**Background**

A start-up sells aerial surveys of pipelines, forests and quarries. Its crews work where there is no runway, and it wants its first aircraft in their hands this season. It needs a petrol-driven fixed-wing survey drone that takes off and lands vertically on electric rotors.

**Goals**

- Carry either the survey camera alone, or the camera and up to 10 kg of cargo with a full tank.
- Survey at 100 km/h for at least 3 hours with the camera alone.
- Hover for 3 minutes in all per flight at full load.
- Work from a level clearing 5 m square, in wind up to 15 m/s.
- Survive a touchdown at 1 m/s sink at full load.

**Constraints**

- Volume: 60 aircraft a year.
- Take-off mass: 45 kg at most.
- Wingspan: 4 m at most. For the road it comes apart with hand tools, into pieces no longer than 2 m.
- Camera: a three-axis gimbal of 1.3 kg with four M4 threads on a 52 mm circle. It looks down and ahead, and must be shielded from rotor vibration.
- Lift supply: 44.4 V nominal, to suit the crews' chargers.
- Environment: −20 to +40 °C, parked in full sun, with showers.
- Petrol that leaks at the tank or its couplings must leave the aircraft and not gather inside.
- One control must stop both engine and lift rotors. It must be at least 0.5 m from any turning blade.
- Tank and batteries must come out without taking the airframe apart.

The maker is a small aircraft workshop with machining, sheet metal, welding, woodwork, plastics forming, moulding and printing, laminating, and electronics assembly. Outside firms supply castings, forgings, extrusions and stock sections.

---

## What 40 kg asks of the rotors

I set 22.9 kg as the empty-mass budget, with batteries and camera. My estimate for the pieces as drawn is 26.3 kg. With 4.4 l of petrol (3.3 kg) and 10 kg of cargo that makes 39.6 kg, so lift system, wing and legs are sized for 40 kg.

- Hover thrust is 40 × 9.81 / 4 / cos 6° = 99 N a rotor.
- An 806 mm disc needs 99^1.5 / √(2 × 1.225 × 0.51) = 0.88 kW in theory, and about 1.26 kW at 70% efficiency.
- That is 3.9 N·m at 3,100 rpm. The direct-drive motor gives 4 N·m steadily and 6.5 N·m at peak.
- Peak thrust is 99 × 6.5 / 3.9 = 165 N, or 1.67 times the weight.

## Lift and cruise kept apart

| Choice | Taken | Alternative | Why it loses |
|---|---|---|---|
| Flight system | Fixed lift rotors, petrol engine for cruise | Tilting electric rotors | Cruise takes about 1.5 kW, so 3 h is 4.5 kWh; the packs hold 0.71 kWh. It would need a generator as well as tilt joints |
| Rotor size | 806 mm | 600 mm | 1.18 kW in theory instead of 0.88, so a third more current from the packs |
| Engine place | Nose | Tail | A rear propeller needs the place of the tail cone, so the tail would have to hang on twin booms |
| Wing joint | At the fuselage | Outboard of the booms | The fuselage would travel with over 1.5 m of wing across it, instead of a 0.9 m tube |
| Shells | Formed ABS | Glass and carbon laminate | Lighter, but 18 shells an aircraft make 1,080 lay-ups a year. Formed shells reach users sooner; their extra mass stays open |

The rotors stand at x ±704 and the booms at y ±753. In plan this leaves about 55 mm between the front discs and the 610 mm propeller. The rear discs just reach over the wing's trailing edge, some 80 mm above it.

Each motor leans 6° outward. The side thrust, 99 × sin 6° × 0.704 = 7.3 N·m, adds to the 3.9 N·m of motor reaction, so yaw control is nearly three times stronger.

Tank (x 12) and cargo block (x 15) lie close to the middle of the four rotors. Neither fuel nor load upsets the trim much.

## Carrying lift through soft skins

ABS skins cannot carry the wing's bending, so tubes do.

- **Wing joiner:** carbon, 30 × 26 mm, 900 long, with 282 mm in each wing. Peak lift on one boom gives 2 × 165 × cos 6° × 0.59 = 194 N·m at the root, or 168 MPa on 1,155 mm³.
- **Torque tube:** carbon, 38 mm. It takes the boom's pitching moment to the root.
- **Boom beam:** a 30 mm square carbon tube with 1 mm walls. At the front saddle it sees 165 × 667 / 1,085 = 101 MPa.
- **Skins:** 0.8 mm ABS on foam webs 39 to 46 mm apart; one gap near the tip, where bending is small, is 83 mm. A strip 45 mm wide buckles near 3.6 × 2,200 × (0.8/45)² = 2.5 MPa, so foam stiffeners halve the width where bending presses most.

ABS grows with heat. From root to boom rib the skin moves 542 × 9·10⁻⁵ × 30 = 1.5 mm when 30 K warmer. The foam ribs therefore slide on the tubes, and the inner webs stop 4 mm short of the boom rib.

## Legs that keep the propeller off the ground

The propeller clears the ground by 69 mm. Two bent aluminium bows act as springs, 8 mm thick in front and 5 mm behind. I size them for 1.5 m/s at 40 kg. My estimate is about 400 MPa against a yield near 500, with 20 mm of clearance left. That leaves out the bolt holes and the cold bends, whose radius is six times the thickness. Plate of 8 mm in T6 usually needs eight or more, so the front bow must get a wider bend or be hardened after bending.

## Steering, throttle and camera

The rudder is the hardest surface to move at 100 km/h: 473 Pa × 0.44 m × 0.09² m² × 0.3 = 0.5 N·m. The aileron comes to the same. Each surface has a servo good for 1.0 N·m steadily. A small servo turns the throttle and needs under 0.1 N·m.

The gimbal hangs on four hollow dampers of 2 N/mm. With 1.35 kg they give √(8,000/1.35)/2π = 12 Hz, a quarter of the rotors' 52 Hz in hover.

## Pieces, materials and processes

| Family | Material | Process | What it asks of the shape |
|---|---|---|---|
| Fuselage, wing, tail and boom shells | ABS, 1.2 and 0.8 mm | Vacuum forming, router trim | Split so that each half lifts off its tool |
| Control-surface facings | ABS, 0.5 mm | Laser | Flat |
| Frames, deck, crutch, firewall, root ribs | Plywood, 3 to 6 mm | Laser | Tabs and slots with 0.1 mm play |
| Webs, foam ribs, boom rails | Rigid PVC foam | Routing | Slot ends rounded for the cutter |
| Cores and spars of the control surfaces | Rigid PVC foam | Sawing | Straight, flat faces |
| Blocks, tips, tray, covers, seam strips | PA12 | Powder printing | Thin walls, no tooling for 60 sets |
| Leg bows | Aluminium 7075-T6 | Laser, press brake | One bend a side |
| Lock bars, tail joiner | Aluminium 7075-T6 tube | Turning, cross-drilling | Chamfered ends |
| Boom ribs, saddles, motor mounts | Aluminium 6061-T6 | Milling | Open pockets |
| Payload and clamp plates | Aluminium 6061-T6 | Laser | Flat |
| Plates from boom beam to motors | Aluminium 7075-T6, 1 mm | Laser | Flat, in pairs |

Bought: carbon tubes, motors, controllers, rotors, a 60 cc flat twin of 4.4 kW with its propeller, servos, tank, pump, batteries, gimbal and electronics.

## Power, petrol and the stop button

Two 22.2 V, 16 Ah packs in series give 44.4 V. Hover draws 4 × 3.9 × 325 / 0.8 / 44.4 = 143 A.

Plus and minus leads lie together, from a 250 A fuse and a latching contactor to the power board, then through plugs at wing root and boom to four 80 A controllers. The contactor latches, so a broken coil lead cannot drop it in flight. The stop button could not trip it then either, so a second pair of contacts, on leads of their own, tells the autopilot to stop controllers and engine. Both pairs close when the button is pressed, so a broken lead stops nothing in flight. The button is tried before each flight, and the autopilot must then see the lift voltage fall as well as its own contacts close.

Tank, pump and their couplings stand in a sealed tray that drains overboard. The hose to the engine runs under the deck, with a firewall bush of its own away from the spark leads.

The stop button sits on the fin. It trips the contactor and stops the engine.

## Building it and opening it again

1. Slot frames to the deck; add keelsons, bearers, tray and boards; bond on the crutch and firewalls.
2. Cure stub ribs, spar sleeve and lock bars with both wings, built beforehand, pushed on, so that they line up.
3. Bond the lower shell, mount the engine, close with the upper shell, fit the legs.
4. Build tail and booms as units.
5. Bolt on the tail, slide on the wings and turn two thumb screws each. Fit each boom with two bolts and one plug.
6. Fit gimbal, tank, batteries and hatches, and last the rotors and propeller.

With plugs, straps and stops undone, the batteries slide back to the front hatch and lift out. The tank then slides forward and follows.

## Check against the brief

| Target | Verdict |
|---|---|
| 10 kg cargo, 45 kg take-off | Met on estimate: 39.6 kg |
| 3 h at 100 km/h | To be tested. About 1.5 kW at 0.6 kg/kWh burns 2.7 kg of 3.3 |
| 3 min hover | Charge met on estimate: 7.1 Ah, and about 4 Ah for 3 h of avionics, out of 16. Torque not shown: 3.9 of 4 N·m rests on a guessed efficiency |
| 5 m clearing | Fits: 3.6 × 2.8 m with the rotors turning leaves 0.7 m at each wing tip; holding position in wind to be tested |
| Wind of 15 m/s | Cruise keeps 13 m/s of headway; for hover, side force and yaw torque are to be worked out, then tested |
| 1 m/s touchdown | Not shown, though sized for 1.5: stress at bolt holes and bends to be worked out; drop test to come |
| Span 4 m, pieces 2 m | Met: 3.6 m; longest piece 1.64 m, with the rotors turned across the booms or taken off |
| Hand tools | Met: screws and bolts throughout |
| Gimbal | Fits. Without cargo it sees ahead under the propeller only from 5° down; the buyer must say if that is enough. Its view ahead is not met with cargo: a deep load under the belly blocks it, so the gimbal must move ahead of the cargo and the aircraft be balanced again; damping to be tested |
| 44.4 V | Met |
| −20 to +40 °C, sun, showers | Wing skins have room to grow. Fuselage and boom shells are bonded to plywood and metal: held, they take 2,200 × 9·10⁻⁵ × 30 = 6 MPa, so their buckling and glue lines must be worked out; battery output in the cold and drainage to be tested |
| Leaked petrol | Not met: the tray catches leaks at tank, pump and couplings, but its floor is flat and drains only in front, so petrol stays; the engine hose lies outside it. The floor must fall to a drain at each end, with the tank on low ribs, and the hose needs a sleeve that drains overboard; both are then to be tested |
| Stop 0.5 m from blades | Met: about 0.54 m. One button is wired to stop both engine and rotors; that is to be tested |
| Tank and batteries out | Batteries: met, through the front hatch. Tank: not shown, as it has only about 2 mm a side at its front corners; its moulding tolerance and swelling in petrol must be worked out, or the opening widened |
| 60 a year | Not shown: the shells' forming tools are the only moulds, but the hours for 21 shells a week, bonding and wiring must be added up |

Weak spots, which stay open:

- ABS and plywood put the estimate 3.4 kg over my budget; lighter shells must win it back, or the buyer be asked to take the mass.
- Hover at 40 kg uses 3.9 of the motors' 4 N·m, which leaves little for a hot day. A bench run at 99 N and +40 °C must hold, or a larger motor go in.
- Four rotors cannot hold a hover if one fails, and 40 kg falls. The crew's instructions must keep everyone at least as far away as it will hover high, at take-off and landing. Whether it also needs a parachute or spare rotors is a question for the buyer.
- Wing, boom and leg strength rests on hand sums until load tests are done.

## Petrol and a blocked view

The model below still has a flat tray, a bare engine hose and its gimbal behind the cargo. All three must be put right before a crew gets an aircraft.

The tray's ribs and fall have little room: the wing's spar sleeve passes 7.5 mm above the tank, and about 4 mm above it as the tank tilts out. The hose lies lowest ahead of the bay's air inlets, which must not draw in what its sleeve drains.

design.py (build123d, millimetres) builds the pieces and their assembly, and ends with product, the parts list, where each made piece names the folder of its shop programs. Its other words: bodies: what moves as one, the first standing still; joins: how the copies of a body hold; joints: a tree, each at 0 in the pose drawn; loops: pins that close a linkage; cables: drawn only; order: each copy with the way it comes from, and how far; show: about six seconds of the product at work; carries: the load of its use; yearly: how many are made in a year; spec: the ratings, loads, sizes and flows of such a product; drives: what moves each axis; tools: tool points with their payload; balances: it walks, flies, swims or balances. Part 1 of 5:

FILE: design.py
"""A petrol VTOL survey aircraft with four electric lift rotors. x forward, y to the left wing, z up."""
import math
from collections import defaultdict, namedtuple
from functools import cache

from build123d import *

# ---------------------------------------------------------------- sizes: shells
HULL_WALL, SKIN = 1.2, 0.8  # fuselage; wing, tail and booms
RIM = 0.08  # half the glue line between two half shells
BOND = 0.15  # glue line between a shell and what lies in it
OVERRUN = 8  # a shell's form runs on past its trimmed end
SKIRT = 6  # and below its parting
PLY, THICK_PLY, FRAME_PLY = 3, 6, 4  # plywood
TAB_PLAY = 0.1
SEAM_LAP, SEAM_STRIP = 12.5, 1  # a strip inside each seam laps both shells
SEAM_SLANT, SLANT_BOND = 1.25, 0.1  # where the seam climbs the fin, lap and glue line are wider in section
STRIP_WALL = BOND + SEAM_STRIP

# ---------------------------------------------------------------- sizes: fuselage
CHINE, NOSE_X, TAIL_JOINT, SEAM = 430, 585, -660, 0.6
# x, half width at the chine, belly, back
HULL = [(-1612, 4, 385, 455), (-1520, 7, 368, 462), (-1400, 28, 355, 468), (-1200, 61, 334, 478), (-900, 112, 308, 493), (-660, 144, 286, 513), (-345, 166, 246, 536),
        (-100, 166, 230, 538), (170, 166, 243, 530), (330, 148, 254, 517), (470, 116, 268, 492), (585, 64, 306, 455)]
# Quarter sections, as shares of half width and height, from the chine to the middle
BELLY_SHAPE = [(1, 0), (0.94, 0.3), (0.82, 0.75), (0.62, 0.97), (0.1, 1), (0, 1)]
BACK_SHAPE = [(1, 0), (0.93, 0.19), (0.84, 0.46), (0.72, 0.72), (0.58, 0.88), (0.44, 0.95), (0.32, 0.977), (0.22, 0.99), (0.13, 0.996), (0.04, 1), (0, 1)]
STUB_Y, STUB_FLARE, STUB_FLARE_Y, STUB_ROUND = 166.5, 10, 112, 6  # the wing stub, and how it swells into the back
HATCH_LEDGE, HATCH_CORNER = 11, 14
HATCH_WALL, PAINT_AND_GLUE = 1.15, 0.19
HATCH_TOP = BOND + HATCH_WALL + PAINT_AND_GLUE  # the hatches lap over the back, one sheet proud of it
FRONT_HATCH = [(58, 100), (410, 84)]  # x and half width of each end
REAR_HATCH = [(-600, 81), (-47, 101)]
FRONT_LEDGE, FRONT_SIDE_LEDGE, LEDGE_NOTCH = 66, 7, (56, 60)  # the front hatch is screwed to its wide forward ledge, whose notch lies over the engine's boxes
FRONT_SCREWS = [(352, -48), (352, 48)]
REAR_SCREWS, EAR_W = [(-385, -63), (-385, 63), (-243, -72), (-243, 72)], 28  # into ears of the ledge
LATCH_X = [-615, -31, 43]
LATCH, HATCH_BUTTON = (44, 15, 3), (22, 11, 2.5)
LATCH_BOSS, LATCH_LIFT = 8, BOND
COMPASS_X, COMPASS, TRACKER_UNIT = -480, (40, 40, 12), (100, 26, 10)  # the compass lies well behind the lift wiring
GNSS_X, GNSS_D, GNSS_H = -92, 60, 14
TRACKER_X, TRACKER, TRACKER_LEAD_X = 160, (156, 44, 15), 100

# ---------------------------------------------------------------- sizes: inside the fuselage
FRAME_X = {"Nose frame": 420, "Front leg frame": 208, "Spar frame": -24, "Bay frame": -200, "Rear leg frame": -384}
POST_FRAMES, POST_TOP = ("Spar frame", "Bay frame"), 468  # these reach up to the stub ribs
FRAME_RIM, FRAME_TAB, DECK_TAB, DECK_TAB_Y = 27, 16, 20, 52
DECK_Z, DECK_HALF, DECK_AFT, DECK_FRONT, DECK_NOSE = 311, 88, -614, 518, (60, 24)
DECK_TOP = DECK_Z + PLY
DECK_OPENINGS = [(-163, 46), (-72, 76), (98, 68), (189, 24), (372, 68), (460, 56)]  # x, length
DECK_SLOTS = [(-428, 60), (-286, 140), (-160, 40), (2, 34), (260, 76), (378, 60)]  # along both edges; x, length
CRUTCH_Z = 427.5
CRUTCH_TOP = CRUTCH_Z + PLY
CRUTCH_BAYS = [(-612, -246, 88), (-176, 344, 90), (422, 556, 33)]  # from, to, half width
CRUTCH_SLOTS = [(-556, 118, 76, 30), (-448, 122, 104, 40), (-292, 122, 152, 42), (-112, 122, 146, 42), (40, 122, 90, 42), (146, 122, 96, 42), (268, 118, 76, 30), (464, 74, 60, 30)]  # x, y, length, width
CHINE_STRIPS = {"front chine strip": (172, 550), "rear chine strip": (-654, -342)}  # from, to; between them the upper shell is bonded to the stub ribs
CHINE_FILLET, CHINE_FILLET_X = (124, 10), (-264, -110, 72)  # under the crutch along the stubs: length, width
FIREWALL_X = 578
DOUBLER_X = FIREWALL_X - THICK_PLY
BUSHES = {"loom": (0, 412), "fuel": (10, 328), "Hall sensor": (-10, 328)}  # y and z; nothing shares a bush
BUSH_HOLE, BUSH_BORE = 10, 5
SPARK_Z, SPARK_HOLE, SPARK_D, SPARK_Y = 374, 22, 4, 5  # the plug caps pass this hole once its split bush is out
BEARER_Y, BEARER_HOLES = 43, [(540, 397, 36), (541, 348, 34), (460, 291, 20)]  # x, z, diameter
TAIL_BOLTS = [(-100, 445), (100, 445), (-78, 345), (78, 345)]
TAIL_PLUG_Z, JOINT_HOLES = 472, [(50, 484, 30), (0, 495, 16)]  # y, z, diameter; on both sides
STUB_HOLES = [(-284, -7, 14), (-254, -4, 18), (-222, 0, 24), (-128, -8, 14), (-92, -8, 14), (-50, 16, 36), (42, 19, 36), (82, -5, 18), (120, 8, 32)]  # x, z, diameter
BAY_WINDOW, BAY_WINDOW_Z = (128, 36), 262
RAIL_Y, RAIL_W = 52, 22
GIMBAL_X, GIMBAL_Z, GIMBAL_HOLE, GIMBAL_BOLTS = -290, 162, 86, 52
BUFFER_D, BUFFER_H, BUFFER_WALL, BUFFER_STUD, BUFFER_X = 20, 15, 1.2, 13, 55  # four of 2 N/mm carry 1.35 kg at 12 Hz, a quarter of the rotors' rate in hover
PAYLOAD, PAYLOAD_Z, PAYLOAD_T = (2 * BUFFER_X + 18, 2 * RAIL_Y + 18), BAY_WINDOW_Z + THICK_PLY + BUFFER_H, 2
BLOCK = (70, 110)  # leg blocks, cargo block and switch box
CARGO_X, CARGO_Z = FRAME_X["Spar frame"] + FRAME_PLY + BLOCK[0] / 2, 231  # under the centre of gravity
KEELSON_X = {"Front keelson": (FRAME_X["Front leg frame"] + FRAME_PLY, FRAME_X["Nose frame"]), "Middle keelson": (FRAME_X["Spar frame"] + FRAME_PLY, FRAME_X["Front leg frame"]),
             "Rear keelson": (TAIL_JOINT + THICK_PLY, FRAME_X["Rear leg frame"])}
KEELSON_SLOTS = {"Front keelson": (352, 286, 104, 22), "Middle keelson": (134, 276, 118, 40), "Rear keelson": (-510, 293, 100, 14)}  # x, z, length, height
FRAME_HOLES = {"Nose frame": [(0, 287, 20), (26, 287, 20)], "Front leg frame": [(26, 280, 38), (78, 287, 24)], "Spar frame": [(0, 273, 38), (84, 282, 28), (42, 272, 18)]}  # y, z, diameter; on both sides
LIMBER_Y, LIMBER_D = 66, 10  # rain runs through the frames to the drains
DRAIN_X, DRAIN_D, INLET_AT, INLET_D = (-100, 70, 300), 12, (318, 28), 20
STATIC_AT, STATIC_D, STATIC_FLANGE, AIRSPEED, AIRSPEED_AT = (-560, 143), 5, 20, (30, 20, 10), (-205, 88)
SWITCH_X, SWITCH_Z = -520, 261
TOGGLES, TOGGLE, TOGGLE_POLES, TOGGLE_BUSH, RANGER_AT = {"master": -37, "ignition": -16, "lift arm": 6}, (28, 16, 22), 10, 12, (0, 33)
TANK, TANK_X, TANK_CAP_X, TANK_ROUND = (246, 156, 122), 12, 104, 12
PACK, PACK_X, PACKS_W = (190, 76, 65), 400, 152.4
TANK_LIFT_X, PACK_LIFT_X, TANK_TILT = 216, 241, 2  # tank and batteries slide to here, the tank tilted over its tray's lip, and lift out through the front hatch
CUSHION, CUSHION_FIT = (50, 16, 20), 12  # each takes a load that is 3 smaller or 4 larger than drawn
STOP_FIT = 15  # ahead of the tank, so that its stop goes in by hand: the two cushions take a tank 4 shorter or 11 longer than drawn
STOP, STOP_BOSS, STOP_PEG, STOP_PEG_Y, STOP_NUT = (24, 60, 34), 15, 6, 20, (16, 16, 8)  # ahead of the tank and behind the lift batteries
SHOE, SHOE_WALL = (67, 22, PACK[2] + CUSHION_FIT - 2), 1.5  # lines each engine bearer's mouth
SHOE_X, SHOE_Z = PACK_X + PACK[0] / 2 + CUSHION_FIT, DECK_TOP + PACK[2] + CUSHION_FIT
TANK_WALL, TANK_WALL_TAB = (TANK[1], 90), 100
TANK_WALL_X = TANK_X - TANK[0] / 2 - CUSHION_FIT - PLY
TRAY, TRAY_WALL, TRAY_WING = (TANK[0] + 14, TANK[1] + 10, 8), 1, (118, 52)  # under tank, filler, pump and their couplings
TANK_Z = DECK_TOP + TRAY_WALL
SUMP_AT, SUMP_D, SUMP_DEPTH, SPIGOT_D, SPIGOT_L = (124, 70), 20, 6, 6, 12
VENT_AT, HOSE_D, DRAIN_HOSE_D, GROMMET_WALL, HOSE_CLEAR = (172, 72), 5, 8, 1.5, 40  # overflow and drain end well clear of the belly
PUMP, PUMP_AT, PUMP_SEAT = (108, 44, 28), (143, -109), 6
FUSE, FUSE_AT = (64, 30, 22), (88, 106)
CONTACTOR, CONTACTOR_AT = (56, 36, 38), (-72, 108)
CONVERTER, CONVERTER_AT = (52, 60, 20), (-582, 50)
AVIONICS_PACK, AVIONICS_PACK_AT, AVIONICS_STRAP_X = (116, 34, 25), (248, -107), 262
STRAP_W, STRAP_T, TIE_W = 20, 1, 8
PACK_STRAP_X, TANK_STRAPS = 322, (-85, 62)
PAD = (40, 25, 3)
POWER_BOARD, POWER_BOARD_X = (88, 130), -174
SERVO_BOARD, SERVO_BOARD_X, MIDDLE_POST = (116, 160), -420, (40, 7.5)
POWER_PADS, WING_PAD_PITCH = [(18, 12), (-10, 40), (-37, 0), (-37, 22)], 18  # battery, wing, voltage signal, converter
SUPPLY_PLUGS = {"battery": (34, -70), "converter": (-36, -70), "left wing": (-50, 46), "left elevator": (-50, 21), "rudder": (-50, 0), "right elevator": (-50, -21), "right wing": (-50, -46),
                "autopilot": (51, 0), "gimbal": (51, 30), "ignition": (51, 43), "lift arm": (51, 57), "radio": (51, -30), "engine": (51, -44), "contactor": (51, -57)}
BOARD_T, BOARD_EDGE, BOARD_POST = 1.6, 5, 9
AUTOPILOT, AUTOPILOT_X = (44, 94, 34), -211
RADIO, RADIO_AT = (58, 90, 20), (-582, -38)
ECU, ECU_AT = (56, 80, 20), (374, -26)
IGNITION, IGNITION_AT = (56, 34, 22), (ECU_AT[0], 46)
# A connector's body and the nose of its plug
Connector = namedtuple("Connector", "body nose")
PLUG = Connector((67, 15.4, 16), (52.8, 11, 6))  # D-sub, shell size D
TAIL_PLUG = Connector((53, 12.5, 14), (39, 8.2, 6))  # D-sub, shell size B
ELEVATOR_PLUG, ELEVATOR_PLUG_AT = Connector((22, 8, 14), (18, 5, 5)), (-1335, 42)  # MPX
PACK_PLUG, PACK_PIN, PACK_PIN_PITCH, PACK_PLUG_Y, PACK_PLUG_Z = (44, 23, 30), (12, 16), 22, 104, (350, 399)  # QS12
SOCKET_WEB_Y = PACK_PLUG_Y - PACK_PLUG[1] + 4

# ---------------------------------------------------------------- sizes: legs
LEG_X, LEG_Z = (247, -419), 243
LEG_KNEE, LEG_ANGLE, LEG_SWEEP = 82, 43, 80
Bow = namedtuple("Bow", "thick bend root knee foot")  # the last three are widths
FRONT_BOW, REAR_BOW = Bow(8, 48, 70, 58, 30), Bow(5, 30, 60, 48, 18)
LEG_BOLTS, LEG_PAD, LEG_BOSS, LEG_TOE = (44, 84), 1.5, 16, 6

# ---------------------------------------------------------------- sizes: wing and tail
# root and tip: (span, leading edge, trailing edge); upper and lower: the nose's polygon in shares of the chord, then a flat flank to the trailing edge
Panel = namedtuple("Panel", "root tip upper lower control")
EDGE = 0.55  # half the trailing edge


def flank(degrees, *places):
    return [(s, (1 - s) * math.tan(math.radians(degrees))) for s in places]


WING_Z, SPAN = 450, 3600
WING = Panel((167.5, 166, -335), (1715, 92, -265), [(0, 0), (0, 0.03), (0.06, 0.07), (0.22, 0.096), (0.45, 0.091), *flank(10, 0.61, 0.74)],
             [(0, 0), (0, 0.014), (0.03, 0.026), (0.1, 0.03), *flank(2, 0.2, 0.3)], 62)
TAIL_SHAPE = [(0, 0), (0, 0.024), (0.05, 0.052), (0.15, 0.066), *flank(5.2, 0.25, 0.32)]
TAIL = Panel((66, -1204, -1494), (553, -1250, -1451), TAIL_SHAPE, TAIL_SHAPE, 62)
FIN_SHAPE = [(0, 0), (0, 0.022), (0.04, 0.048), (0.11, 0.062), *flank(4.4, 0.18, 0.25)]
FIN = Panel((430, -1066, -1609), (775, -1496, -1684), FIN_SHAPE, FIN_SHAPE, 90)
FIN_RISE = [(-1612, 413), (-1496, 312), (-1300, 141), (-1200, 62), (-1130, 22), (-1050, 5), (-960, 0), (TAIL_JOINT, 0)]  # x, height of fin and dorsal fillet over the back
FIN_SHARES = [0, 0, 0, 0, 0.05, 0.2, 0.45, 0.73, 0.92, 1, 1]  # how much of it each point of the back takes
FIN_CAP = [(775, 0, 0.9), (790, -21, 0.8), (800, -45, 0.6), (805, -72, 0.3)]  # height, shift of the leading edge, thickness
WING_TIP = [(*WING.tip, 0, 1), (1745, 89, -266, 1, 0.92), (1771, 72, -272, 7, 0.68), (1789, 32, -279, 18, 0.4), (SPAN / 2, -40, -284, 32, 0.14)]  # y, edges, rise, thickness
TIP_WALL, SPIGOT, TAIL_TIP = 1, 10, 8
AILERON_Y, ELEVATOR_Y, RUDDER_Z, RUDDER_SKEW = (802, 1710), (68, 556), (372, 803), 0.25
SPAR, SPAR_D, SPAR_BORE, JOINER_D, JOINER_BORE, JOINER_L = (0, 11), 33, 30.2, 30, 26, 900
TORQUE_TUBE, TORQUE_TUBE_D = (-44, 15.5), 38  # takes the boom's pitching moment to the root
LOCKS, LOCK_Y, LOCK_D, LOCK_BORE, LOCK_L = [(80, 20), (-166, 10)], 182, 12, 8, 396
KNOB_SCREW, EYE_X = 25, -9
ROOT_BLOCK_W = 28
RIB_Y = {"Inner rib": 465, "Aileron rib": 960, "Servo rib": 1185, "Outer rib": 1450}
FOAM_RIB, CUTTER_R = 8, 1.5
ROOT_PLUG = (-110, 13)
# Webs of rigid foam divide the skins into strips that don't buckle: x, and the span from and to
WEB_T, WEB_NECK, WEB_FLANGE, WEB_ROOT, WEB_TIP = 3, 12, 8, 202, 1703
INNER_END, OUTER_START = 744, 762  # 4 from the boom rib: the skins move 1.5 outward at 30 K warmer, and 2 inward at 40 K colder
WEBS = {"Nose web": (110, WEB_ROOT, 900), "Front web": (65, WEB_ROOT, WEB_TIP), "Trailing web": (-251, WEB_ROOT, 795),
        **{f"Inner web {mark}": (x, WEB_ROOT, INNER_END) for mark, x in zip("ABCDEF", (21, -21, -67, -113, -159, -205))},
        **{f"Outer web {mark}": (x, OUTER_START, 1205 if mark == "E" else WEB_TIP) for mark, x in zip("ABCDEF", (21, -21, -61, -100, -143, -183))}}
TAIL_WEBS = {"Tail front web": (-1302, 178, 540), "Tail rear web": (-1348, 178, 540)}
# Foam under the upper skin, between the webs, where bending presses it most: length, and the span of each row's middle
STIFFENERS, STIFFENER, STIFFENER_X = {"Inner stiffener": (250, (333, 609)), "Outer stiffener": (190, (860,))}, (24, 2), (-205, 65)
# The boom's leads end in a plug that is pushed by hand into a socket in the wing, behind a cover; y from their mating face, z from the wing's underside
BOOM_PLUG_AT, BOOM_PLUG_Z, PLUG_BAY, PLUG_BAY_Y, PLUG_FRAME = (WEBS["Inner web D"][0], 670), 8, (72, 82), 32, (87, 104, 3)
PLUG_COVER, PLUG_SCREWS, PLUG_LUG, WEB_RELIEF = (PLUG_BAY[0] - 1.2, 56), (63, 47), (4, 6, 20), (645, 19)
NOSE_STRIP = (1.1, 3, 7)  # its corners, from the leading edge; it backs the seam of the two skins
FOOT = (18, 19, 12)  # the socket of an antenna or the pitot
PITOT_AT = (-80, RIB_Y["Aileron rib"] - FOOT[1] / 2)  # for total pressure only; the static ports are on the fuselage
TAIL_SPAR_X, TAIL_SPAR_D, TAIL_JOINER_D, TAIL_JOINER_L = -1280, 14, 12, 340
TAIL_PIN_X, TAIL_PIN_D, TAIL_PIN_L, TAIL_LOCK_Y = -1395, 5, 120, 57
TAIL_RIB_Y = {"Tail inner rib": 190, "Tail outer rib": 400}
CONE_FRAME_X = {"Cone middle frame": -900, "Cone aft frame": -1100}
FIN_FRAME_X = -1412
CONE_RAIL, CONE_RAIL_END, CONE_END, FIN_POST_Z = 11, -1478, -1604, (436, 742)
CONE_STRIPS = {"front": (CONE_FRAME_X["Cone middle frame"] + PLY, TAIL_JOINT - THICK_PLY), "middle": (CONE_FRAME_X["Cone aft frame"] + PLY, CONE_FRAME_X["Cone middle frame"]),
               "rear": (CONE_RAIL_END, CONE_FRAME_X["Cone aft frame"])}  # from frame to frame
BUTTON_AT, BUTTON_BUSH, BUTTON_SEAL = (-1320, 530), 16, (22, 1.5)
BUTTON_SQUEEZE, BUTTON_NUT_SEAT = 0.3, 1
ANTENNA_X, ANTENNA_Y, ANTENNA_L, ANTENNA_BASE = (-872, -1018), -(FOOT[1] + PLY) / 2, 185, 30

# ---------------------------------------------------------------- sizes: control surfaces and their linkage
NOSE_GAP, SHOULDER, SPAR_BACK, FIXED_SPAR, SHROUD = 0.6, 4.4, 18, 12, -0.3  # from the hinge line
FACING, CORE_END = 0.5, 9
HINGE_D, HINGE_L = 4, 15
SERVO_X, SERVO_Z, SERVO_EARS_Y, ARM = 74, -11.2, -20.1, 24  # on the flank, from the hinge line and the pushrod
HORN_X, HORN_H, HORN_FOOT, HORN_PEGS, HORN_PEG = -11.5, 17, (22, 24, 1.5), (-12, 4), (3, 7)
COVER, COVER_AT, COVER_T = (60, 71), (84, -20.5), 1.6
COVER_SCREWS = (50, 63.5)
COVER_SEAT = -SKIN - BOND

# ---------------------------------------------------------------- sizes: booms, rotors, engine
BOOM_Y, ROTOR_X, MOTOR_Z, CANT = 753, 704, 489, 6
# x, half width, keel, chine, top
BOOM = [(0, 33, 391, 417, 451), (200, 33, 391, 418, 453), (350, 33, 394, 423, 458), (500, 35, 405, 437, 470), (620, 44, 423, 459, 483), (ROTOR_X, 53, 441, 471, 487), (770, 35, 458, 476, 487), (812, 5, 475, 480, 485)]
BOOM_SHAPE = [(1, 0), (0.93, 0.35), (0.72, 0.85), (0.32, 1), (0, 1)]
BOOM_END, BOOM_DRAFT = 809, 0.05
BOOM_BOLTS, BOLT_TIP_Z = [(37, 45), (-194, 25)], 438  # x, length
BOOM_RIB_T, BOOM_RIB_X = 10, (-209, 52)
BOOM_TUBE, BOOM_TUBE_WALL, BOOM_TUBE_END, BOOM_TUBE_Z = 30, 1, 450, 419
TUBE_TOP, TUBE_BOTTOM = BOOM_TUBE_Z + BOOM_TUBE / 2, BOOM_TUBE_Z - BOOM_TUBE / 2
BOOM_RAILS, BOOM_RAIL = {"Boom keel rail": (-1, -430, 430), "Boom front rail": (1, 155, 640), "Boom rear rail": (1, -640, -350)}, (12, 8)  # keel or top, from, to; width, least depth
FORMER_X = (-240, -20, 100)
SPINE_GAP, SPINE_T, SPINE_X = BOOM_TUBE + 2 * PLY, 1, (380, 732)
SPINE_HOLES = [(474, 26), (524, 26), (562, 28), (618, 30), (654, 26), (704, 16)]  # x, diameter
SADDLE_T, SADDLE_WALL, LUG, LUG_Z, TAPPED = 13, 3, 16, 449, 10
MOUNT_L, MOUNT_H, MOUNT_FLOOR, MOUNT_POCKET, MOUNT_SCREW, MOUNT_SCREW_Z = 54, 18, 4, 36, 22, -11
ESC, ESC_X, ESC_Z, ESC_SLOPE, ESC_FINS, ESC_EAR, ESC_SCREWS = (84, 35, 18), 545, 413, 7.5, 5, 2.5, (94, 26)
ESC_SEAT, ESC_WINDOW = (9, SPINE_GAP, 12), (110, 3)
MOTOR_D, MOTOR_H, MOTOR_BOLTS, ROTOR_BOLTS = 88, 38, 32, 23
ROTOR_HUB, ROTOR_HUB_H, CLAMP_D, CLAMP_T = 66, 11, 33, 2
# radius, leading edge, trailing edge, thickness
ROTOR_BLADE = [(22, 20, -20, 9), (48, 20, -19, 9), (80, 25, -38, 8), (120, 28, -54, 7), (180, 27, -50, 6), (250, 26, -39, 4.6), (320, 22, -27, 3.4), (375, 17, -18, 2.4), (394, 10, -14, 1.8), (403, -2, -11, 1.2)]
ROTOR_PITCH, ROTOR_CONE = 280, 3
# name, x side, y side, turning sense, angle as it stands
ROTORS = [("front right", 1, -1, 1, 56), ("front left", 1, 1, -1, -53), ("rear right", -1, -1, -1, -45), ("rear left", -1, 1, 1, 54)]
ENGINE_X, ENGINE_Z, ENGINE_BOLTS = 609, 374, 64
ISOLATOR_D, ISOLATOR_T, ISOLATOR_HOLE, ISOLATOR_SQUEEZE = 20, 4, 14, 0.5
STANDOFF_D, STANDOFF_SPIGOT, STANDOFF_THREAD, TOMMY_HOLE, BACKPLATE = 20, 10, 14, 3, 10
PROP_X, PROP_HUB, PROP_HUB_H, PROP_BOLTS, PROP_ANGLE, PROP_PITCH, PROP_WASHER_T = 756, 46, 22, 29, 31, 254, 4
PROP_BLADE = [(14, 15, -15, 18), (40, 18, -18, 15), (75, 22, -24, 11), (130, 24, -27, 8), (200, 19, -22, 5.4), (260, 12, -15, 3.4), (292, 5, -10, 2), (305, -2, -7, 1.2)]
THROTTLE_X, THROTTLE_Z = 51, 95  # on the engine

LOW = (Align.CENTER, Align.CENTER, Align.MIN)
HIGH = (Align.CENTER, Align.CENTER, Align.MAX)
SIDES = (1, -1)  # left, right


# ================================================================ curves and lofts
def along(rows, x):
    """A row between the given ones, on curves that never overshoot them; straight on beyond the ends."""
    k = max([0] + [i for i in range(len(rows) - 1) if rows[i][0] <= x])
    rate = lambda i: [(b - a) / (rows[i + 1][0] - rows[i][0]) for a, b in zip(rows[i][1:], rows[i + 1][1:])]
    slope = lambda i: rate(0) if i == 0 else rate(i - 1) if i == len(rows) - 1 else [2 * p * q / (p + q) if p * q > 0 else 0 for p, q in zip(rate(i - 1), rate(i))]
    h = rows[k + 1][0] - rows[k][0]
    t = (x - rows[k][0]) / h
    if not 0 <= t <= 1:
        return [a + t * h * m for a, m in zip(rows[k][1:], rate(k))]
    return [(1 + 2 * t) * (1 - t) ** 2 * a + t * (1 - t) ** 2 * h * p + t * t * (3 - 2 * t) * b + t * t * (t - 1) * h * q for a, b, p, q in zip(rows[k][1:], rows[k + 1][1:], slope(k), slope(k + 1))]


def spaced(a, b, step):
    count = max(round(abs(b - a) / step), 1)
    return [a + (b - a) * k / count for k in range(count + 1)]


def grid(dx, dy):
    return [(i * dx / 2, j * dy / 2) for i in (-1, 1) for j in (-1, 1)]


def ring(d):
    """Four places on a bolt circle."""
    return grid(d / math.sqrt(2), d / math.sqrt(2))


def knots(count):
    return [0] * 3 + [k / (count - 3) for k in range(count - 2)] + [1] * 3


def curve(poles):
    return Edge.make_bspline(poles, knots(len(poles)), 3)


def arch(poles, flip):
    """A quarter's curve and its mirror image as one edge."""
    half = knots(len(poles))[:-4]
    return Edge.make_bspline(poles[:-1] + [flip(p) for p in poles[-2::-1]], half + [1, 1] + [2 - k for k in half[::-1]], 3)


def lines(*points):
    return [Edge.make_line(a, b) for a, b in zip(points, points[1:])]


def ruled(root, tip):
    """A solid between two rows of edges; straight edges, which are parallel, give flat faces."""
    sides = [Face(Wire.make_polygon([a @ 0, a @ 1, b @ 1, b @ 0])) if a.geom_type == GeomType.LINE else Face.make_surface_from_curves(a, b) for a, b in zip(root, tip)]
    return Solid(Shell(sides + [Face(Wire(root)), Face(Wire(tip))])).fix()


def spot(poles, t):
    k, span = knots(len(poles)), min(int(t * (len(poles) - 3)), len(poles) - 4)
    d = poles[span:span + 4]
    for r in (1, 2, 3):
        shares = [(t - k[span + r + j]) / (k[span + 4 + j] - k[span + r + j]) for j in range(4 - r)]
        d = [tuple(u + (v - u) * s for u, v in zip(a, b)) for a, b, s in zip(d, d[1:], shares)]
    return d[0]


def crossing(poles, axis, value):
    """The other coordinate, where a curve reaches this value."""
    low, high, rising = 0.0, 1.0, poles[-1][axis] > poles[0][axis]
    for _ in range(30):
        t = (low + high) / 2
        low, high = (t, high) if (spot(poles, t)[axis] < value) == rising else (low, t)
    return spot(poles, low)[1 - axis]


def normals(poles):
    """To the left of a polygon's way."""
    ways = [(b[0] - a[0], b[1] - a[1]) for a, b in zip(poles[:1] + poles, poles[1:] + poles[-1:])]
    return [(-v / math.hypot(u, v), u / math.hypot(u, v)) for u, v in ways]


def quarters(net, x, wall=0.0):
    """The lower and upper quarter of a hull's section, each from the chine to the middle, one wall inside the outer face."""
    out = []
    for side, here, aft, fore in zip((-1, 1), net(x), net(x - 1), net(x + 1)):
        moved = []
        for (y, z), (u, v), a, b in zip(here, normals(here), aft, fore):
            depth = side * wall * math.hypot(1, (u * (b[0] - a[0]) + v * (b[1] - a[1])) / 2)
            moved.append((y + depth * u, z + depth * v) if moved else (y + depth / u, z))
        moved[-2] = (moved[-2][0], moved[-1][1] + here[-2][1] - here[-1][1])
        out.append(moved)
    out[0][0] = out[1][0] = min(out[0][0], out[1][0])
    return out


def hull(x):
    half, belly, back = along(HULL, x)
    return [[(half * u, CHINE + (z - CHINE) * v) for u, v in shape] for shape, z in ((BELLY_SHAPE, belly), (BACK_SHAPE, back))]


def cone(x):
    """The hull behind the joint, whose back rises into the fin."""
    (lower, back), rise, upper = hull(x), along(FIN_RISE, x)[0], []
    for (y, z), share in zip(back, FIN_SHARES):
        z += share * rise
        fin = max(fin_half(x, z), 4) * (1 - math.exp(-rise / 30))
        upper.append((((y * math.exp(-share * rise / 45)) ** 5 + fin ** 5) ** 0.2 if y else 0, z))
    return [[(upper[0][0] * u, z) for (u, _), (_, z) in zip(BELLY_SHAPE, lower)], upper]


def boom(x):
    half, keel, chine, top = along(BOOM, abs(x))
    return [[(half * u, chine + (z - chine) * v - side * half * u * BOOM_DRAFT * (v == 1)) for u, v in BOOM_SHAPE] for side, z in ((-1, keel), (1, top))]


def height(net, x, y, side, wall=0.0):
    """z of a hull's back (side 1) or belly (side -1)."""
    return crossing(quarters(net, x, wall)[side > 0], 0, abs(y))


def breadth(net, x, z, wall=0.0):
    lower, upper = quarters(net, x, wall)
    return crossing(upper if z > upper[0][1] else lower, 1, z)


def touching(net, x, y, side, lift=0.0):
    """A plane that touches a hull's back or belly; its z points outward."""
    z = lambda u, v: height(net, u, v, side)
    out = Vector(z(x - 1, y) - z(x + 1, y), z(x, y - 1) - z(x, y + 1), 2).normalized() * side
    return Plane(Vector(x, y, z(x, y)) + out * lift, x_dir=Vector(0, 1, 0).cross(out), z_dir=out)


def on_fin(x, z):
    """A plane that touches the fin's left side; its z points outward."""
    y = lambda u, v: breadth(cone, u, v)
    return Plane((x, y(x, z), z), z_dir=(y(x - 1, z) - y(x + 1, z), 2, y(x, z - 1) - y(x, z + 1)))


def on_back(x, y, lift=0.0):
    return touching(hull, x, y, 1, lift)


def level_half(x, side, wall, rim=0.0):
    """The edge of a fuselage section above or below the chine, and its two ends."""
    poles = [(x, y, z) for y, z in quarters(hull, x, wall)[side > 0]]
    poles[0] = (x, poles[0][1], CHINE + side * rim)
    return arch(poles, lambda p: (p[0], -p[1], p[2])), poles[0], (x, -poles[0][1], poles[0][2])


def upright_half(net, x, wall, rim=0.0):
    """The two edges of a section to the left of the middle, and their ends at keel and top."""
    halves = [[(x, y, z) for y, z in q[:-1]] + [(x, rim, q[-1][1])] for q in quarters(net, x, wall)]
    return [curve(halves[0][::-1]), curve(halves[1])], halves[0][-1], halves[1][-1]


HULL_STATIONS = spaced(TAIL_JOINT - 5 * OVERRUN, HULL[-2][0], 30)[:-1] + spaced(HULL[-2][0], NOSE_X + 3 * OVERRUN, 14)
STATIONS = {cone: spaced(CONE_END - OVERRUN, TAIL_JOINT + OVERRUN, 16), boom: [BOOM_END * math.sin(a) / math.sin(1.45) for a in spaced(0, 1.45, 0.04)]}


def hull_section(x, side, wall):
    """The room within a fuselage shell, with a skirt past the chine."""
    edge, a, b = level_half(x, side, wall)
    z = CHINE - side * SKIRT
    return Wire([edge, *lines(b, (x, b[1] - 1, z), (x, a[1] + 1, z), a)])


@cache
def hull_body(side, wall):
    return Solid.make_loft([hull_section(x, side, wall) for x in HULL_STATIONS])


def side_section(net, x, wall):
    """The room within a left half shell, with a skirt past the middle."""
    edges, keel, top = upright_half(net, x, wall)
    return Wire([*edges, *lines(top, (x, -SKIRT, top[2] + 1), (x, -SKIRT, keel[2] - 1), keel)])


@cache
def side_body(net, wall):
    return Solid.make_loft([side_section(net, x, wall) for x in STATIONS[net]])


@cache
def side_shell(net):
    def section(x):
        (outer, a, b), (inner, c, d) = upright_half(net, x, 0, RIM), upright_half(net, x, SKIN, RIM)
        return Wire([*outer, *lines(b, d), *inner[::-1], *lines(c, a)])
    return Solid.make_loft([section(x) for x in STATIONS[net]])


def block(x0, x1, y0, y1, z0, z1):
    return Solid.make_box(x1 - x0, y1 - y0, z1 - z0, Plane((x0, y0, z0)))


def frame_face(net, x, thickness, wall):
    """What fits in a hull from x forward, drawn in y and z."""
    nearer = lambda a, b: (min(a[0], b[0]), min(a[1], b[1], key=lambda z: abs(z - CHINE)))
    halves = [[nearer(a, b) for a, b in zip(p, q)] for p, q in zip(quarters(net, x, wall + BOND), quarters(net, x + thickness, wall + BOND))]
    face = Face(Wire([arch(half, lambda p: (-p[0], p[1])) for half in halves]))
    return face if face.normal_at().Z > 0 else -face


def strip_room(net, x, thickness, wall, area):
    """What a frame leaves free for a seam's strip, within this area."""
    return area.cut(frame_face(net, x, thickness, wall + STRIP_WALL))


# ================================================================ wing sections
def edges_at(panel, y):
    share = (y - panel.root[0]) / (panel.tip[0] - panel.root[0])
    return [a + (b - a) * share for a, b in zip(panel.root[1:], panel.tip[1:])]


def fin_half(x, z):
    lead, trail = edges_at(FIN, z)
    s, shape = max((lead - x) / (lead - trail), 0), FIN_SHAPE[1:] + [(1, 0)]
    (s0, h0), (s1, h1) = next((pair for pair in zip(shape, shape[1:]) if s <= pair[1][0]), shape[-2:])
    return EDGE + (lead - trail) * (h0 + (h1 - h0) * (s - s0) / (s1 - s0))


def aerofoil(panel, y, side, wall=0.0, edges=None, scale=1.0):
    """x and height of one side's nose polygon, and last of its trailing edge."""
    lead, trail = edges or edges_at(panel, y)
    shape = (panel.upper if side > 0 else panel.lower) + [(1, 0)]
    poles = [(lead - s * (lead - trail), h * scale * (lead - trail) + EDGE * (k > 0)) for k, (s, h) in enumerate(shape)]
    moved = [(x + wall * u, h + wall * v) for (x, h), (u, v) in zip(poles, normals(poles))]
    moved[1] = (moved[0][0], moved[1][1])
    return moved


def on_flank(poles, x=None, h=None):
    (x0, h0), (x1, h1) = poles[-2:]
    return (x, h0 + (h1 - h0) * (x - x0) / (x1 - x0)) if h is None else (x0 + (x1 - x0) * (h - h0) / (h1 - h0), h)


def depth_at(panel, x, y, side, wall=0.0):
    """z of a panel's upper or lower face, from its chord."""
    poles = aerofoil(panel, y, side, wall)
    return side * (crossing(poles[:-1], 0, x) if x > poles[-2][0] else on_flank(poles, x)[1])


def foil_wire(panel, y, place, wall=0.0, aft=None, **shape):
    """A whole section, cut square at x = aft; place turns x and z into a point."""
    nose, ends = [], []
    for side in SIDES:
        poles = aerofoil(panel, y, side, wall, **shape)
        end = poles[-1] if aft is None else on_flank(poles, aft)
        nose.append([place(x, side * h) for x, h in poles[:-1]])
        ends.append(place(end[0], side * end[1]))
    return Wire([curve(nose[0]), *lines(nose[0][-1], *ends, nose[1][-1]), curve(nose[1][::-1])])


def foil_body(panel, y0, y1, wall, aft):
    return Solid.make_loft([foil_wire(panel, y, lambda x, z: (x, y, z), wall, aft) for y in (y0, y1)], ruled=True)


def rib_face(panel, y, aft, wall=SKIN + BOND):
    face = Face(foil_wire(panel, y, lambda x, z: (x, z), wall, aft))
    return face if face.normal_at().Z > 0 else -face


def panel_skin(panel, side):
    """One skin of a wing or tailplane, from root to tip."""
    def section(y):
        outer, inner = aerofoil(panel, y, side), aerofoil(panel, y, side, SKIN)
        outer[0], inner[0], inner[-1] = (outer[0][0], RIM), (inner[0][0], RIM), on_flank(inner, h=RIM)
        outer, inner = ([(x, y, side * h) for x, h in poles] for poles in (outer, inner))
        return [curve(outer[:-1]), *lines(outer[-2], outer[-1], (outer[-1][0], y, side * RIM), inner[-1], inner[-2]), curve(inner[-2::-1]), *lines(inner[0], outer[0])]
    return ruled(section(panel.root[0]), section(panel.tip[0]))


def hinge_plane(panel, y):
    """On the hinge line at this span: x forward, y along it, z midway between the flanks. Also the half angle between them."""
    trail = lambda v: Vector(edges_at(panel, v)[1], v, 0)
    way = (trail(y + 1) - trail(y)).normalized()
    up, down = (Vector(1, 0, side * shape[-1][1] / (1 - shape[-1][0])).cross(way).normalized() for side, shape in ((1, panel.upper), (-1, panel.lower)))
    normal = (up + down).normalized()
    forward = way.cross(normal)
    origin = trail(y) + forward * panel.control
    return Plane(origin + way * ((y - origin.Y) / way.Y), x_dir=forward, z_dir=normal), up.get_angle(down) / 2


def mirrored(plane):
    flip = lambda v: Vector(v.X, -v.Y, v.Z)
    return Plane(flip(plane.origin), x_dir=flip(plane.x_dir), z_dir=flip(plane.z_dir))


# A control surface: where its middle lies in its panel, its length, chord and half angle, its hinges and its servo along the hinge line, and the slant of its ends
Surface = namedtuple("Surface", "plane length chord angle hinges servo skew")


def surface(panel, span, hinges, servo, skew=0):
    plane, angle = hinge_plane(panel, sum(span) / 2)
    return Surface(plane, round((span[1] - span[0]) / plane.y_dir.Y), panel.control, angle, hinges, servo, skew)


def other_side(s):
    return s._replace(plane=mirrored(s.plane), servo=-s.servo)


AILERON = surface(WING, AILERON_Y, (-400, -135, 135, 400), 0)
ELEVATOR = surface(TAIL, ELEVATOR_Y, (-228, 0, 228), -176)
RUDDER = surface(FIN, RUDDER_Z, (-130, 10, 140), -40, RUDDER_SKEW)
WING_AT, TAIL_AT, FIN_AT = Pos(0, 0, WING_Z), Pos(0, 0, CHINE), Rot(90, 0, 0)


def half_thick(s, x):
    return EDGE + (s.chord + x) * math.tan(math.radians(s.angle))


def linkage(s):
    """On the outer face of the servo's flank, over the hinge line and in line with the pushrod: x forward, z outward."""
    return s.plane.location * Pos(0, s.servo + COVER_AT[1], -half_thick(s, 0)) * Rot(0, s.angle, 0) * Rot(180, 0, 0)


def servo_window(s):
    """The opening for the servo's cover, seen square to the chord."""
    corners = [(linkage(s) * Pos(COVER_AT[0] + x, COVER_AT[1] + y)).position for x, y in grid(COVER[0] + 1.2, COVER[1] + 1.2)]
    return [(corners[k].X, corners[k].Y) for k in (0, 2, 3, 1)]


def hinge_cut(s, side, start):
    """What a skin loses to its control surface, from start outward."""
    corners = [s.plane.from_local_coords((x, y, side * half_thick(s, 0))) for x, y in ((SHROUD, start), (SHROUD, 600), (-150, 600), (-150, start))]
    return [(p.X, p.Y) for p in corners]


def outline(points, radius=0):
    face = Face(Wire.make_polygon(points))
    face = face if face.normal_at().Z > 0 else -face
    return face.fillet_2d(radius, face.vertices()) if radius else face


def window(x, y, width, high, radius=0):
    corners = grid(width, high)
    return outline([(x + corners[k][0], y + corners[k][1]) for k in (0, 2, 3, 1)], radius)


def plug_window(x, y, connector):
    return window(x, y, connector.body[0] + 2 * TAB_PLAY, connector.body[1] + 2 * TAB_PLAY)


def prism(face, z0, z1):
    return Solid.extrude(Pos(0, 0, z0) * face, (0, 0, z1 - z0))


def drill(plane, d, depth=16):
    """A drill's path through a thin wall."""
    return Solid.make_cylinder(d / 2, depth, plane.offset(-depth / 2))


# ================================================================ fuselage shells
def hatch_outline(hatch, grow=0.0, front=None):
    (x0, w0), (x1, w1) = hatch
    end = x1 + grow if front is None else x1 - front
    wide = lambda x: w0 + (w1 - w0) * (x - x0) / (x1 - x0) + grow
    return outline([(x0 - grow, -wide(x0 - grow)), (end, -wide(end)), (end, wide(end)), (x0 - grow, wide(x0 - grow))], max(HATCH_CORNER + grow, 6))


def hatch_openings():
    with BuildSketch() as rear:
        add(hatch_outline(REAR_HATCH, -HATCH_LEDGE))
        add([window(x, y + math.copysign(20, y), EAR_W, 60, 8) for x, y in REAR_SCREWS], mode=Mode.SUBTRACT)
        fillet([v for v in rear.vertices() for x, y in REAR_SCREWS if abs(v.X - x) < EAR_W and v.Y * y > (abs(y) + 2) * abs(y)], 6)
    with BuildSketch() as front:
        add(hatch_outline(FRONT_HATCH, -FRONT_SIDE_LEDGE, FRONT_LEDGE))
        add(window(FRONT_HATCH[1][0] - FRONT_LEDGE, 0, 2 * LEDGE_NOTCH[0], LEDGE_NOTCH[1], 12))
    return [front.face(), rear.face()]


def stub(wall):
    """The wing's root, carried into the back, with walls that drop to the chine."""
    def section(y):
        poles = [(x, y, WING_Z + h) for x, h in aerofoil(WING, WING.root[0], 1, wall - STUB_FLARE * ((STUB_Y - y) / (STUB_Y - STUB_FLARE_Y)) ** 2)]
        lead, trail, z = poles[0], Vector(poles[-1][0] + wall, y, poles[-1][2]), CHINE - SKIRT + 1
        heel = Vector(trail.X - 3, y, z)
        a, b = (trail + (p - trail).normalized() * (STUB_ROUND - wall) for p in (Vector(poles[-2]), heel))
        return Wire([curve(poles[:-1]), *lines(poles[-2], a), Edge.make_bezier(a, trail, b), *lines(b, heel, (lead[0] + 3, y, z), lead)])
    return Solid.make_loft([section(y) for y in spaced(STUB_FLARE_Y, STUB_Y + OVERRUN, 30)])


@cache
def back_body(wall):
    """The back with its wing stubs."""
    with BuildPart() as body:
        add(hull_body(1, wall))
        add([stub(wall), stub(wall).mirror(Plane.XZ)])
    return body.part


def latch_holes():
    return [(on_back(x, y), LATCH_BOSS + 1) for x, y in [(x, 0) for x in LATCH_X] + FRONT_SCREWS + REAR_SCREWS]


@cache
def make_upper_shell():
    with BuildPart() as shell:
        add(back_body(0))
        add(block(TAIL_JOINT + SEAM / 2, NOSE_X, -STUB_Y, STUB_Y, CHINE + RIM, CHINE + 150), mode=Mode.INTERSECT)
        add(back_body(HULL_WALL), mode=Mode.SUBTRACT)
        add([prism(face, CHINE, CHINE + 150) for face in hatch_openings()] + [drill(*hole) for hole in latch_holes()], mode=Mode.SUBTRACT)
    return shell.part


def belly_windows():
    """For the blocks, the switch box and the gimbal; drains; and inlets for the air that sweeps the bay and leaves round the gimbal."""
    with BuildSketch() as windows:
        with Locations(*[(x, 0) for x in (*LEG_X, CARGO_X, SWITCH_X)]):
            RectangleRounded(BLOCK[0] + 1, BLOCK[1] + 1, 6.5)
        with Locations((GIMBAL_X, 0)):
            Circle(GIMBAL_HOLE / 2)
        with Locations(*[(x, 0) for x in DRAIN_X]):
            Circle(DRAIN_D / 2)
        with Locations(*[(INLET_AT[0], side * INLET_AT[1]) for side in SIDES]):
            Circle(INLET_D / 2)
    return windows.sketch


def hose_holes():
    """For the grommets of the tank's vent and overflow hose and of the tray's drain."""
    return [(touching(hull, *at, -1), d + 2 * GROMMET_WALL) for at, d in ((VENT_AT, HOSE_D), (SUMP_AT, DRAIN_HOSE_D))]


def static_holes():
    """For the static ports, behind the wing's pressure field."""
    return [(touching(hull, STATIC_AT[0], side * STATIC_AT[1], -1), STATIC_D + 0.2) for side in SIDES]


@cache
def make_lower_shell():
    def section(x):
        (outer, a, b), (inner, c, d) = level_half(x, -1, 0, RIM), level_half(x, -1, HULL_WALL, RIM)
        return Wire([outer, *lines(b, d), inner, *lines(c, a)])
    with BuildPart() as shell:
        add(Solid.make_loft([section(x) for x in HULL_STATIONS]))
        add(block(TAIL_JOINT + SEAM / 2, NOSE_X, -200, 200, 0, CHINE + 10), mode=Mode.INTERSECT)
        extrude(belly_windows(), DECK_Z, mode=Mode.SUBTRACT)
        add([drill(*hole) for hole in hose_holes() + static_holes()], mode=Mode.SUBTRACT)
    return shell.part


def hatch_holes(hatch):
    screws = [(on_back(x, y), 3.4) for x, y in (FRONT_SCREWS if hatch is FRONT_HATCH else REAR_SCREWS)]
    return screws + [(on_back(TRACKER_LEAD_X if hatch is FRONT_HATCH else GNSS_X, 0), 7)]


def make_hatch(hatch):
    with BuildPart() as cover:
        add(prism(hatch_outline(hatch), CHINE + 40, CHINE + 130))
        add(hull_body(1, -BOND - HATCH_WALL), mode=Mode.INTERSECT)
        add(hull_body(1, -BOND), mode=Mode.SUBTRACT)
        add([drill(*hole) for hole in hatch_holes(hatch)], mode=Mode.SUBTRACT)
    return cover.part


@cache
def make_front_hatch():
    return make_hatch(FRONT_HATCH)


@cache
def make_rear_hatch():
    return make_hatch(REAR_HATCH)


@cache
def make_chine_strip(name, hand):
    """Bonded on the crutch's edge; it locates both shells, and laps each."""
    def section(x):
        outer, inner = ([(x, hand * breadth(hull, x, z, HULL_WALL + wall), z) for z in (CHINE - SEAM_LAP, CHINE, CHINE + SEAM_LAP)] for wall in (BOND, STRIP_WALL))
        return Wire.make_polygon(outer + inner[::-1])
    with BuildPart() as backing:
        add(Solid.make_loft([section(x) for x in spaced(*CHINE_STRIPS[name], 20)]))
    return backing.part


def fillet_section():
    """y and z."""
    places = [x + way * CHINE_FILLET[0] / 2 for x in CHINE_FILLET_X for way in SIDES]
    top, foot = ((round(min(breadth(hull, x, z, HULL_WALL + RIM) for x in places), 1), z) for z in (CRUTCH_Z, CHINE - SEAM_LAP))
    return [top, foot, (foot[0] - 2, foot[1]), (top[0] - CHINE_FILLET[1], top[1])]


@cache
def make_chine_fillet():
    """Widens the lower shell's lap on the crutch along the wing stubs."""
    with BuildPart() as wedge:
        with BuildSketch(Plane.YZ):
            add(outline(fillet_section()))
        extrude(amount=CHINE_FILLET[0] / 2, both=True)
    return wedge.part


# ================================================================ tail cone and fin
def cone_cuts(side):
    """Seen from the side, in x and z: what the rudder and the fin's cap take, and the windows of the elevator's socket, the rudder's servo and the stop button."""
    (x0, z0), (x1, z1) = hinge_cut(RUDDER, 1, -300)[:2]
    corner = (x0 + (x1 - x0) * (FIN.tip[0] - z0) / (z1 - z0), FIN.tip[0])
    trim = outline([(x0, z0), corner, (-1400, corner[1]), (-1400, 1000), (-1700, 1000), (-1700, z0)])
    socket = window(ELEVATOR_PLUG_AT[0], CHINE, ELEVATOR_PLUG.body[0] + 3, ELEVATOR_PLUG.body[1] + 3, 2.5)
    return [trim, socket] + [outline(servo_window(RUDDER), 4), Face(Wire.make_circle(BUTTON_BUSH / 2 + 0.3, Plane(BUTTON_AT)))] * (side > 0)


def antenna_root(x):
    return Vector(x, ANTENNA_Y, height(cone, x, ANTENNA_Y, -1))


def cone_holes(side):
    across = [(Plane((x, side * breadth(cone, x, CHINE), CHINE), z_dir=(0, side, 0)), d) for x, d in ((TAIL_SPAR_X, TAIL_JOINER_D + 0.5), (TAIL_PIN_X, TAIL_PIN_D + 1))]
    return across + [(Plane(antenna_root(x), z_dir=(0, 0, -1)), 11) for x in ANTENNA_X if side < 0]


def make_cone_half(side):
    with BuildPart() as shell:
        add(side_shell(cone))
        add(block(CONE_END - 20, TAIL_JOINT - SEAM / 2, -10, 200, 0, 1000), mode=Mode.INTERSECT)
        for face in cone_cuts(side):
            extrude(Plane.XZ * face, 100, both=True, mode=Mode.SUBTRACT)
        if side < 0:
            mirror(about=Plane.XZ, mode=Mode.REPLACE)
        add([drill(*hole) for hole in cone_holes(side)], mode=Mode.SUBTRACT)
    return shell.part


@cache
def make_left_cone_half():
    return make_cone_half(1)


@cache
def make_right_cone_half():
    return make_cone_half(-1)

@cache
def make_cone_strip(name, side):
    """Bonded on a rail's edge, along the back (side 1) or the keel; it laps both halves of the cone."""
    climbs = side > 0 and name == "rear"

    def section(x):
        outer, inner = (quarters(cone, x, SKIN + wall + SLANT_BOND * climbs)[side > 0] for wall in (BOND, STRIP_WALL))
        lap = SEAM_LAP * (SEAM_SLANT if climbs else 1)
        start = next(t for t in spaced(1, 0, 0.0005) if math.dist(spot(outer, t), outer[-1]) > lap)
        halves = [[spot(poles, t) for t in spaced(start, 1, (1 - start) / 8)] for poles in (outer, inner)]
        outer, inner = ([(x, y, z) for y, z in half] + [(x, -y, z) for y, z in half[-2::-1]] for half in halves)
        through = lambda points: Edge.make_spline(points, parameters=list(range(len(points))))
        return Wire([through(outer), *lines(outer[-1], inner[-1]), through(inner[::-1]), *lines(inner[0], outer[0])])
    with BuildPart() as backing:
        aft, fore = CONE_STRIPS[name]
        add(Solid.make_loft([section(x) for x in STATIONS[cone] if aft - 20 < x < fore + 40]))
        add(block(aft, fore, -50, 50, 0, 1000), mode=Mode.INTERSECT)
        add([drill(*hole) for hole in cone_holes(-1)[2:] if side < 0], mode=Mode.SUBTRACT)
    return backing.part


@cache
def make_fin_cap():
    """Drawn in the fin's own axes: y is the height."""
    def section(z, shift, scale, wall=0.0):
        lead, trail = edges_at(FIN, z)
        aft = trail + (FIN.control + SHROUD) / RUDDER.plane.y_dir.Y + wall
        return foil_wire(FIN, z, lambda x, t: (x, z + RIM, t), wall, aft, edges=(FIN.tip[1] + shift - wall, trail), scale=scale * (lead - trail) / (FIN.tip[1] + shift - trail))
    with BuildPart() as cap:
        add(Solid.make_loft([section(*row) for row in FIN_CAP]))
        with Locations((FIN.tip[1] - 52, FIN.tip[0] - SPIGOT / 2 + 1, 0)):
            Box(56, SPIGOT, 12)  # spigot
            Box(52, SPIGOT + 2, 9, mode=Mode.SUBTRACT)
        add(Solid.make_loft([section(z, *along(FIN_CAP, z), 1.5) for z in spaced(FIN_CAP[0][0] + 1.5, FIN_CAP[2][0], 12)]), mode=Mode.SUBTRACT)
    return cap.part


# ================================================================ wing and tailplane skins
def wing_cuts(side):
    """The aileron's cut-out, and in the lower skin the windows for servo, saddles and boom plug."""
    faces = [outline(hinge_cut(AILERON, side, -AILERON.length / 2 - 1.5), 2)]
    if side < 0:
        faces += [outline(servo_window(AILERON), 4)]
        faces += [window(x, BOOM_Y, SADDLE_T + 4, LUG + 6, 2) for x, _ in BOOM_BOLTS]
        faces += [window(BOOM_PLUG_AT[0], BOOM_PLUG_AT[1] + PLUG_BAY_Y, *PLUG_BAY, 3)]
    return faces


def wing_holes(side, hand):
    """x, y and diameter."""
    if side < 0:
        return [(*PITOT_AT, 9)] * (hand > 0)
    return [(x, hand * LOCK_Y, 13) for x in (LOCKS[0][0], LOCKS[1][0], EYE_X)] + [(x, hand * BOOM_Y, 13) for x, _ in BOOM_BOLTS]


@cache
def make_wing_skin(side, hand):
    with BuildPart() as skin:
        add(panel_skin(WING, side))
        add([prism(face, -60, 60) for face in wing_cuts(side)], mode=Mode.SUBTRACT)
        if hand < 0:
            mirror(about=Plane.XZ, mode=Mode.REPLACE)
        for x, y, d in wing_holes(side, hand):
            with Locations((x, y)):
                Cylinder(d / 2, 120, mode=Mode.SUBTRACT)
    return skin.part


def tail_cuts(side):
    return [outline(hinge_cut(ELEVATOR, side, -300))] + [outline(servo_window(ELEVATOR), 4)] * (side < 0)


@cache
def make_tail_skin(side, hand):
    with BuildPart() as skin:
        add(panel_skin(TAIL, side))
        add([prism(face, -40, 40) for face in tail_cuts(side)], mode=Mode.SUBTRACT)
        if hand < 0:
            mirror(about=Plane.XZ, mode=Mode.REPLACE)
    return skin.part


def ahead_of_spar(s, y):
    """x at which a rib ends, a glue line ahead of the spar that carries the hinges."""
    corners = [s.plane.from_local_coords((NOSE_GAP + FIXED_SPAR + RIM / 2, 0, side * half_thick(s, FIXED_SPAR))) for side in SIDES]
    return max(p.X + (y - p.Y) * s.plane.y_dir.X / s.plane.y_dir.Y for p in corners)


@cache
def make_wing_tip(hand):
    end, aft = WING.tip[0], ahead_of_spar(AILERON, WING.tip[0]) + 2
    section = lambda y, lead, trail, rise, scale, wall=0, cut=None: foil_wire(WING, y, lambda x, z: (x, y, z + rise), wall, cut, edges=(lead, trail), scale=scale)
    with BuildPart() as tip:
        add(Solid.make_loft([section(y + RIM * (y == end), *row, -row[2] / 80) for y, *row in WING_TIP]))
        extrude(Plane.XZ.offset(-end - 1) * rib_face(WING, end, aft), SPIGOT + 1, dir=(0, -1, 0))
        rooms = [section(y + 2 * (y == end), lead - k * k, trail, rise, scale, TIP_WALL + 0.1 * k * k, trail + 16 + 5 * k * k) for k, (y, lead, trail, rise, scale) in enumerate(WING_TIP[:-1])]
        add(Solid.make_loft(rooms), mode=Mode.SUBTRACT)
        extrude(Plane.XZ.offset(-end - 3) * rib_face(WING, end, aft + 2, SKIN + 1.6), SPIGOT + 4, dir=(0, -1, 0), mode=Mode.SUBTRACT)
        if hand < 0:
            mirror(about=Plane.XZ, mode=Mode.REPLACE)
    return tip.part


@cache
def make_tail_tip():
    end = TAIL.tip[0]
    lead, trail = edges_at(TAIL, end)
    hinge = trail + TAIL.control + 0.5
    with BuildPart() as tip:
        add(Solid.make_loft([foil_wire(TAIL, end, lambda x, z: (x, end + RIM + TAIL_TIP * share, z), 0, hinge + share, edges=(lead - back, trail), scale=scale) for share, back, scale in ((0, 0, 1), (0.6, 3, 0.8), (1, 12, 0.35))]))
        add(foil_body(TAIL, end - SPIGOT / 2, end + 1, SKIN + BOND, ahead_of_spar(ELEVATOR, end) + 1))
        add([foil_body(TAIL, end - SPIGOT, end + deep, SKIN + wall, ahead_of_spar(ELEVATOR, end) + 3) for deep, wall in ((1.5, 1.5), (4.5, 3.5))], mode=Mode.SUBTRACT)
    return tip.part


def tail_lock_top():
    return round(depth_at(TAIL, TAIL_SPAR_X, TAIL_LOCK_Y, 1) + 1.5)


@cache
def make_tail_root(hand):
    """Fairs the tailplane into the cone, and takes the joiner, the incidence pin, the lock screw and the servo's plug."""
    root, aft = TAIL.root[0], ahead_of_spar(ELEVATOR, TAIL.root[0]) + 2
    with BuildPart() as fairing:
        add(foil_body(TAIL, 10, root - RIM, 0, None))
        add(foil_body(TAIL, root - 1, root + SPIGOT, SKIN + BOND, aft))
        add([foil_body(TAIL, 5, root - 1.3, TIP_WALL + 0.2, TAIL.root[2] + 25), foil_body(TAIL, root + 0.5, root + SPIGOT + 1, SKIN + 1.6, aft + 2)], mode=Mode.SUBTRACT)
        for x, d, end in ((TAIL_SPAR_X, TAIL_SPAR_D + 6, root + SPIGOT), (TAIL_PIN_X, TAIL_PIN_D + 5, root - 1)):
            with BuildSketch(Plane.XZ.offset(-end)):
                with Locations((x, 0)):
                    Circle(d / 2)
            extrude(amount=end - 10)
        with BuildSketch(Plane.XZ.offset(1 - root)):
            add(window(ELEVATOR_PLUG_AT[0], 0, ELEVATOR_PLUG.body[0] + 3, ELEVATOR_PLUG.body[1] + 3, 1))
        extrude(amount=root - 1 - ELEVATOR_PLUG_AT[1])
        with BuildSketch(Plane.XZ.offset(-root - 2)):
            add(plug_window(ELEVATOR_PLUG_AT[0], 0, ELEVATOR_PLUG))
        extrude(amount=root, mode=Mode.SUBTRACT)
        with Locations((TAIL_SPAR_X, TAIL_LOCK_Y)):
            Cylinder(5.5, tail_lock_top(), align=LOW)
            Cylinder(2.25, 60, mode=Mode.SUBTRACT)
        for x, d, y0, y1 in ((TAIL_SPAR_X, TAIL_JOINER_D + 0.3, 0, root), (TAIL_SPAR_X, TAIL_SPAR_D + 0.2, root, root + 20), (TAIL_PIN_X, TAIL_PIN_D + 0.3, 0, root - 3)):
            with BuildSketch(Plane.XZ.offset(-y1)):
                with Locations((x, 0)):
                    Circle(d / 2)
            extrude(amount=y1 - y0, mode=Mode.SUBTRACT)
        add(TAIL_AT.inverse() * side_body(cone, -0.7), mode=Mode.SUBTRACT)
        if hand < 0:
            mirror(about=Plane.XZ, mode=Mode.REPLACE)
    return fairing.part


# ================================================================ boom shells
def wing_seat(drop):
    """The wing's underside where the boom crosses it, in x and z, from ahead of the leading edge to behind the trailing edge."""
    poles = aerofoil(WING, BOOM_Y, -1, -drop)
    nose = [spot(poles[:-1], t) for t in (0, 0.12, 0.25, 0.4, 0.6, 1)]
    return [(nose[0][0] + 4, WING_Z + 20)] + [(x + 2 * (x > 100), WING_Z - h) for x, h in nose] + [(poles[-1][0] - 6, WING_Z - poles[-1][1]), (poles[-1][0] - 30, WING_Z + 20)]


def esc_at(way):
    """In a boom's axes, on the tips of the controller's fins."""
    return Pos(way * ESC_X, 0, ESC_Z) * Rot(0, -way * ESC_SLOPE, 0)
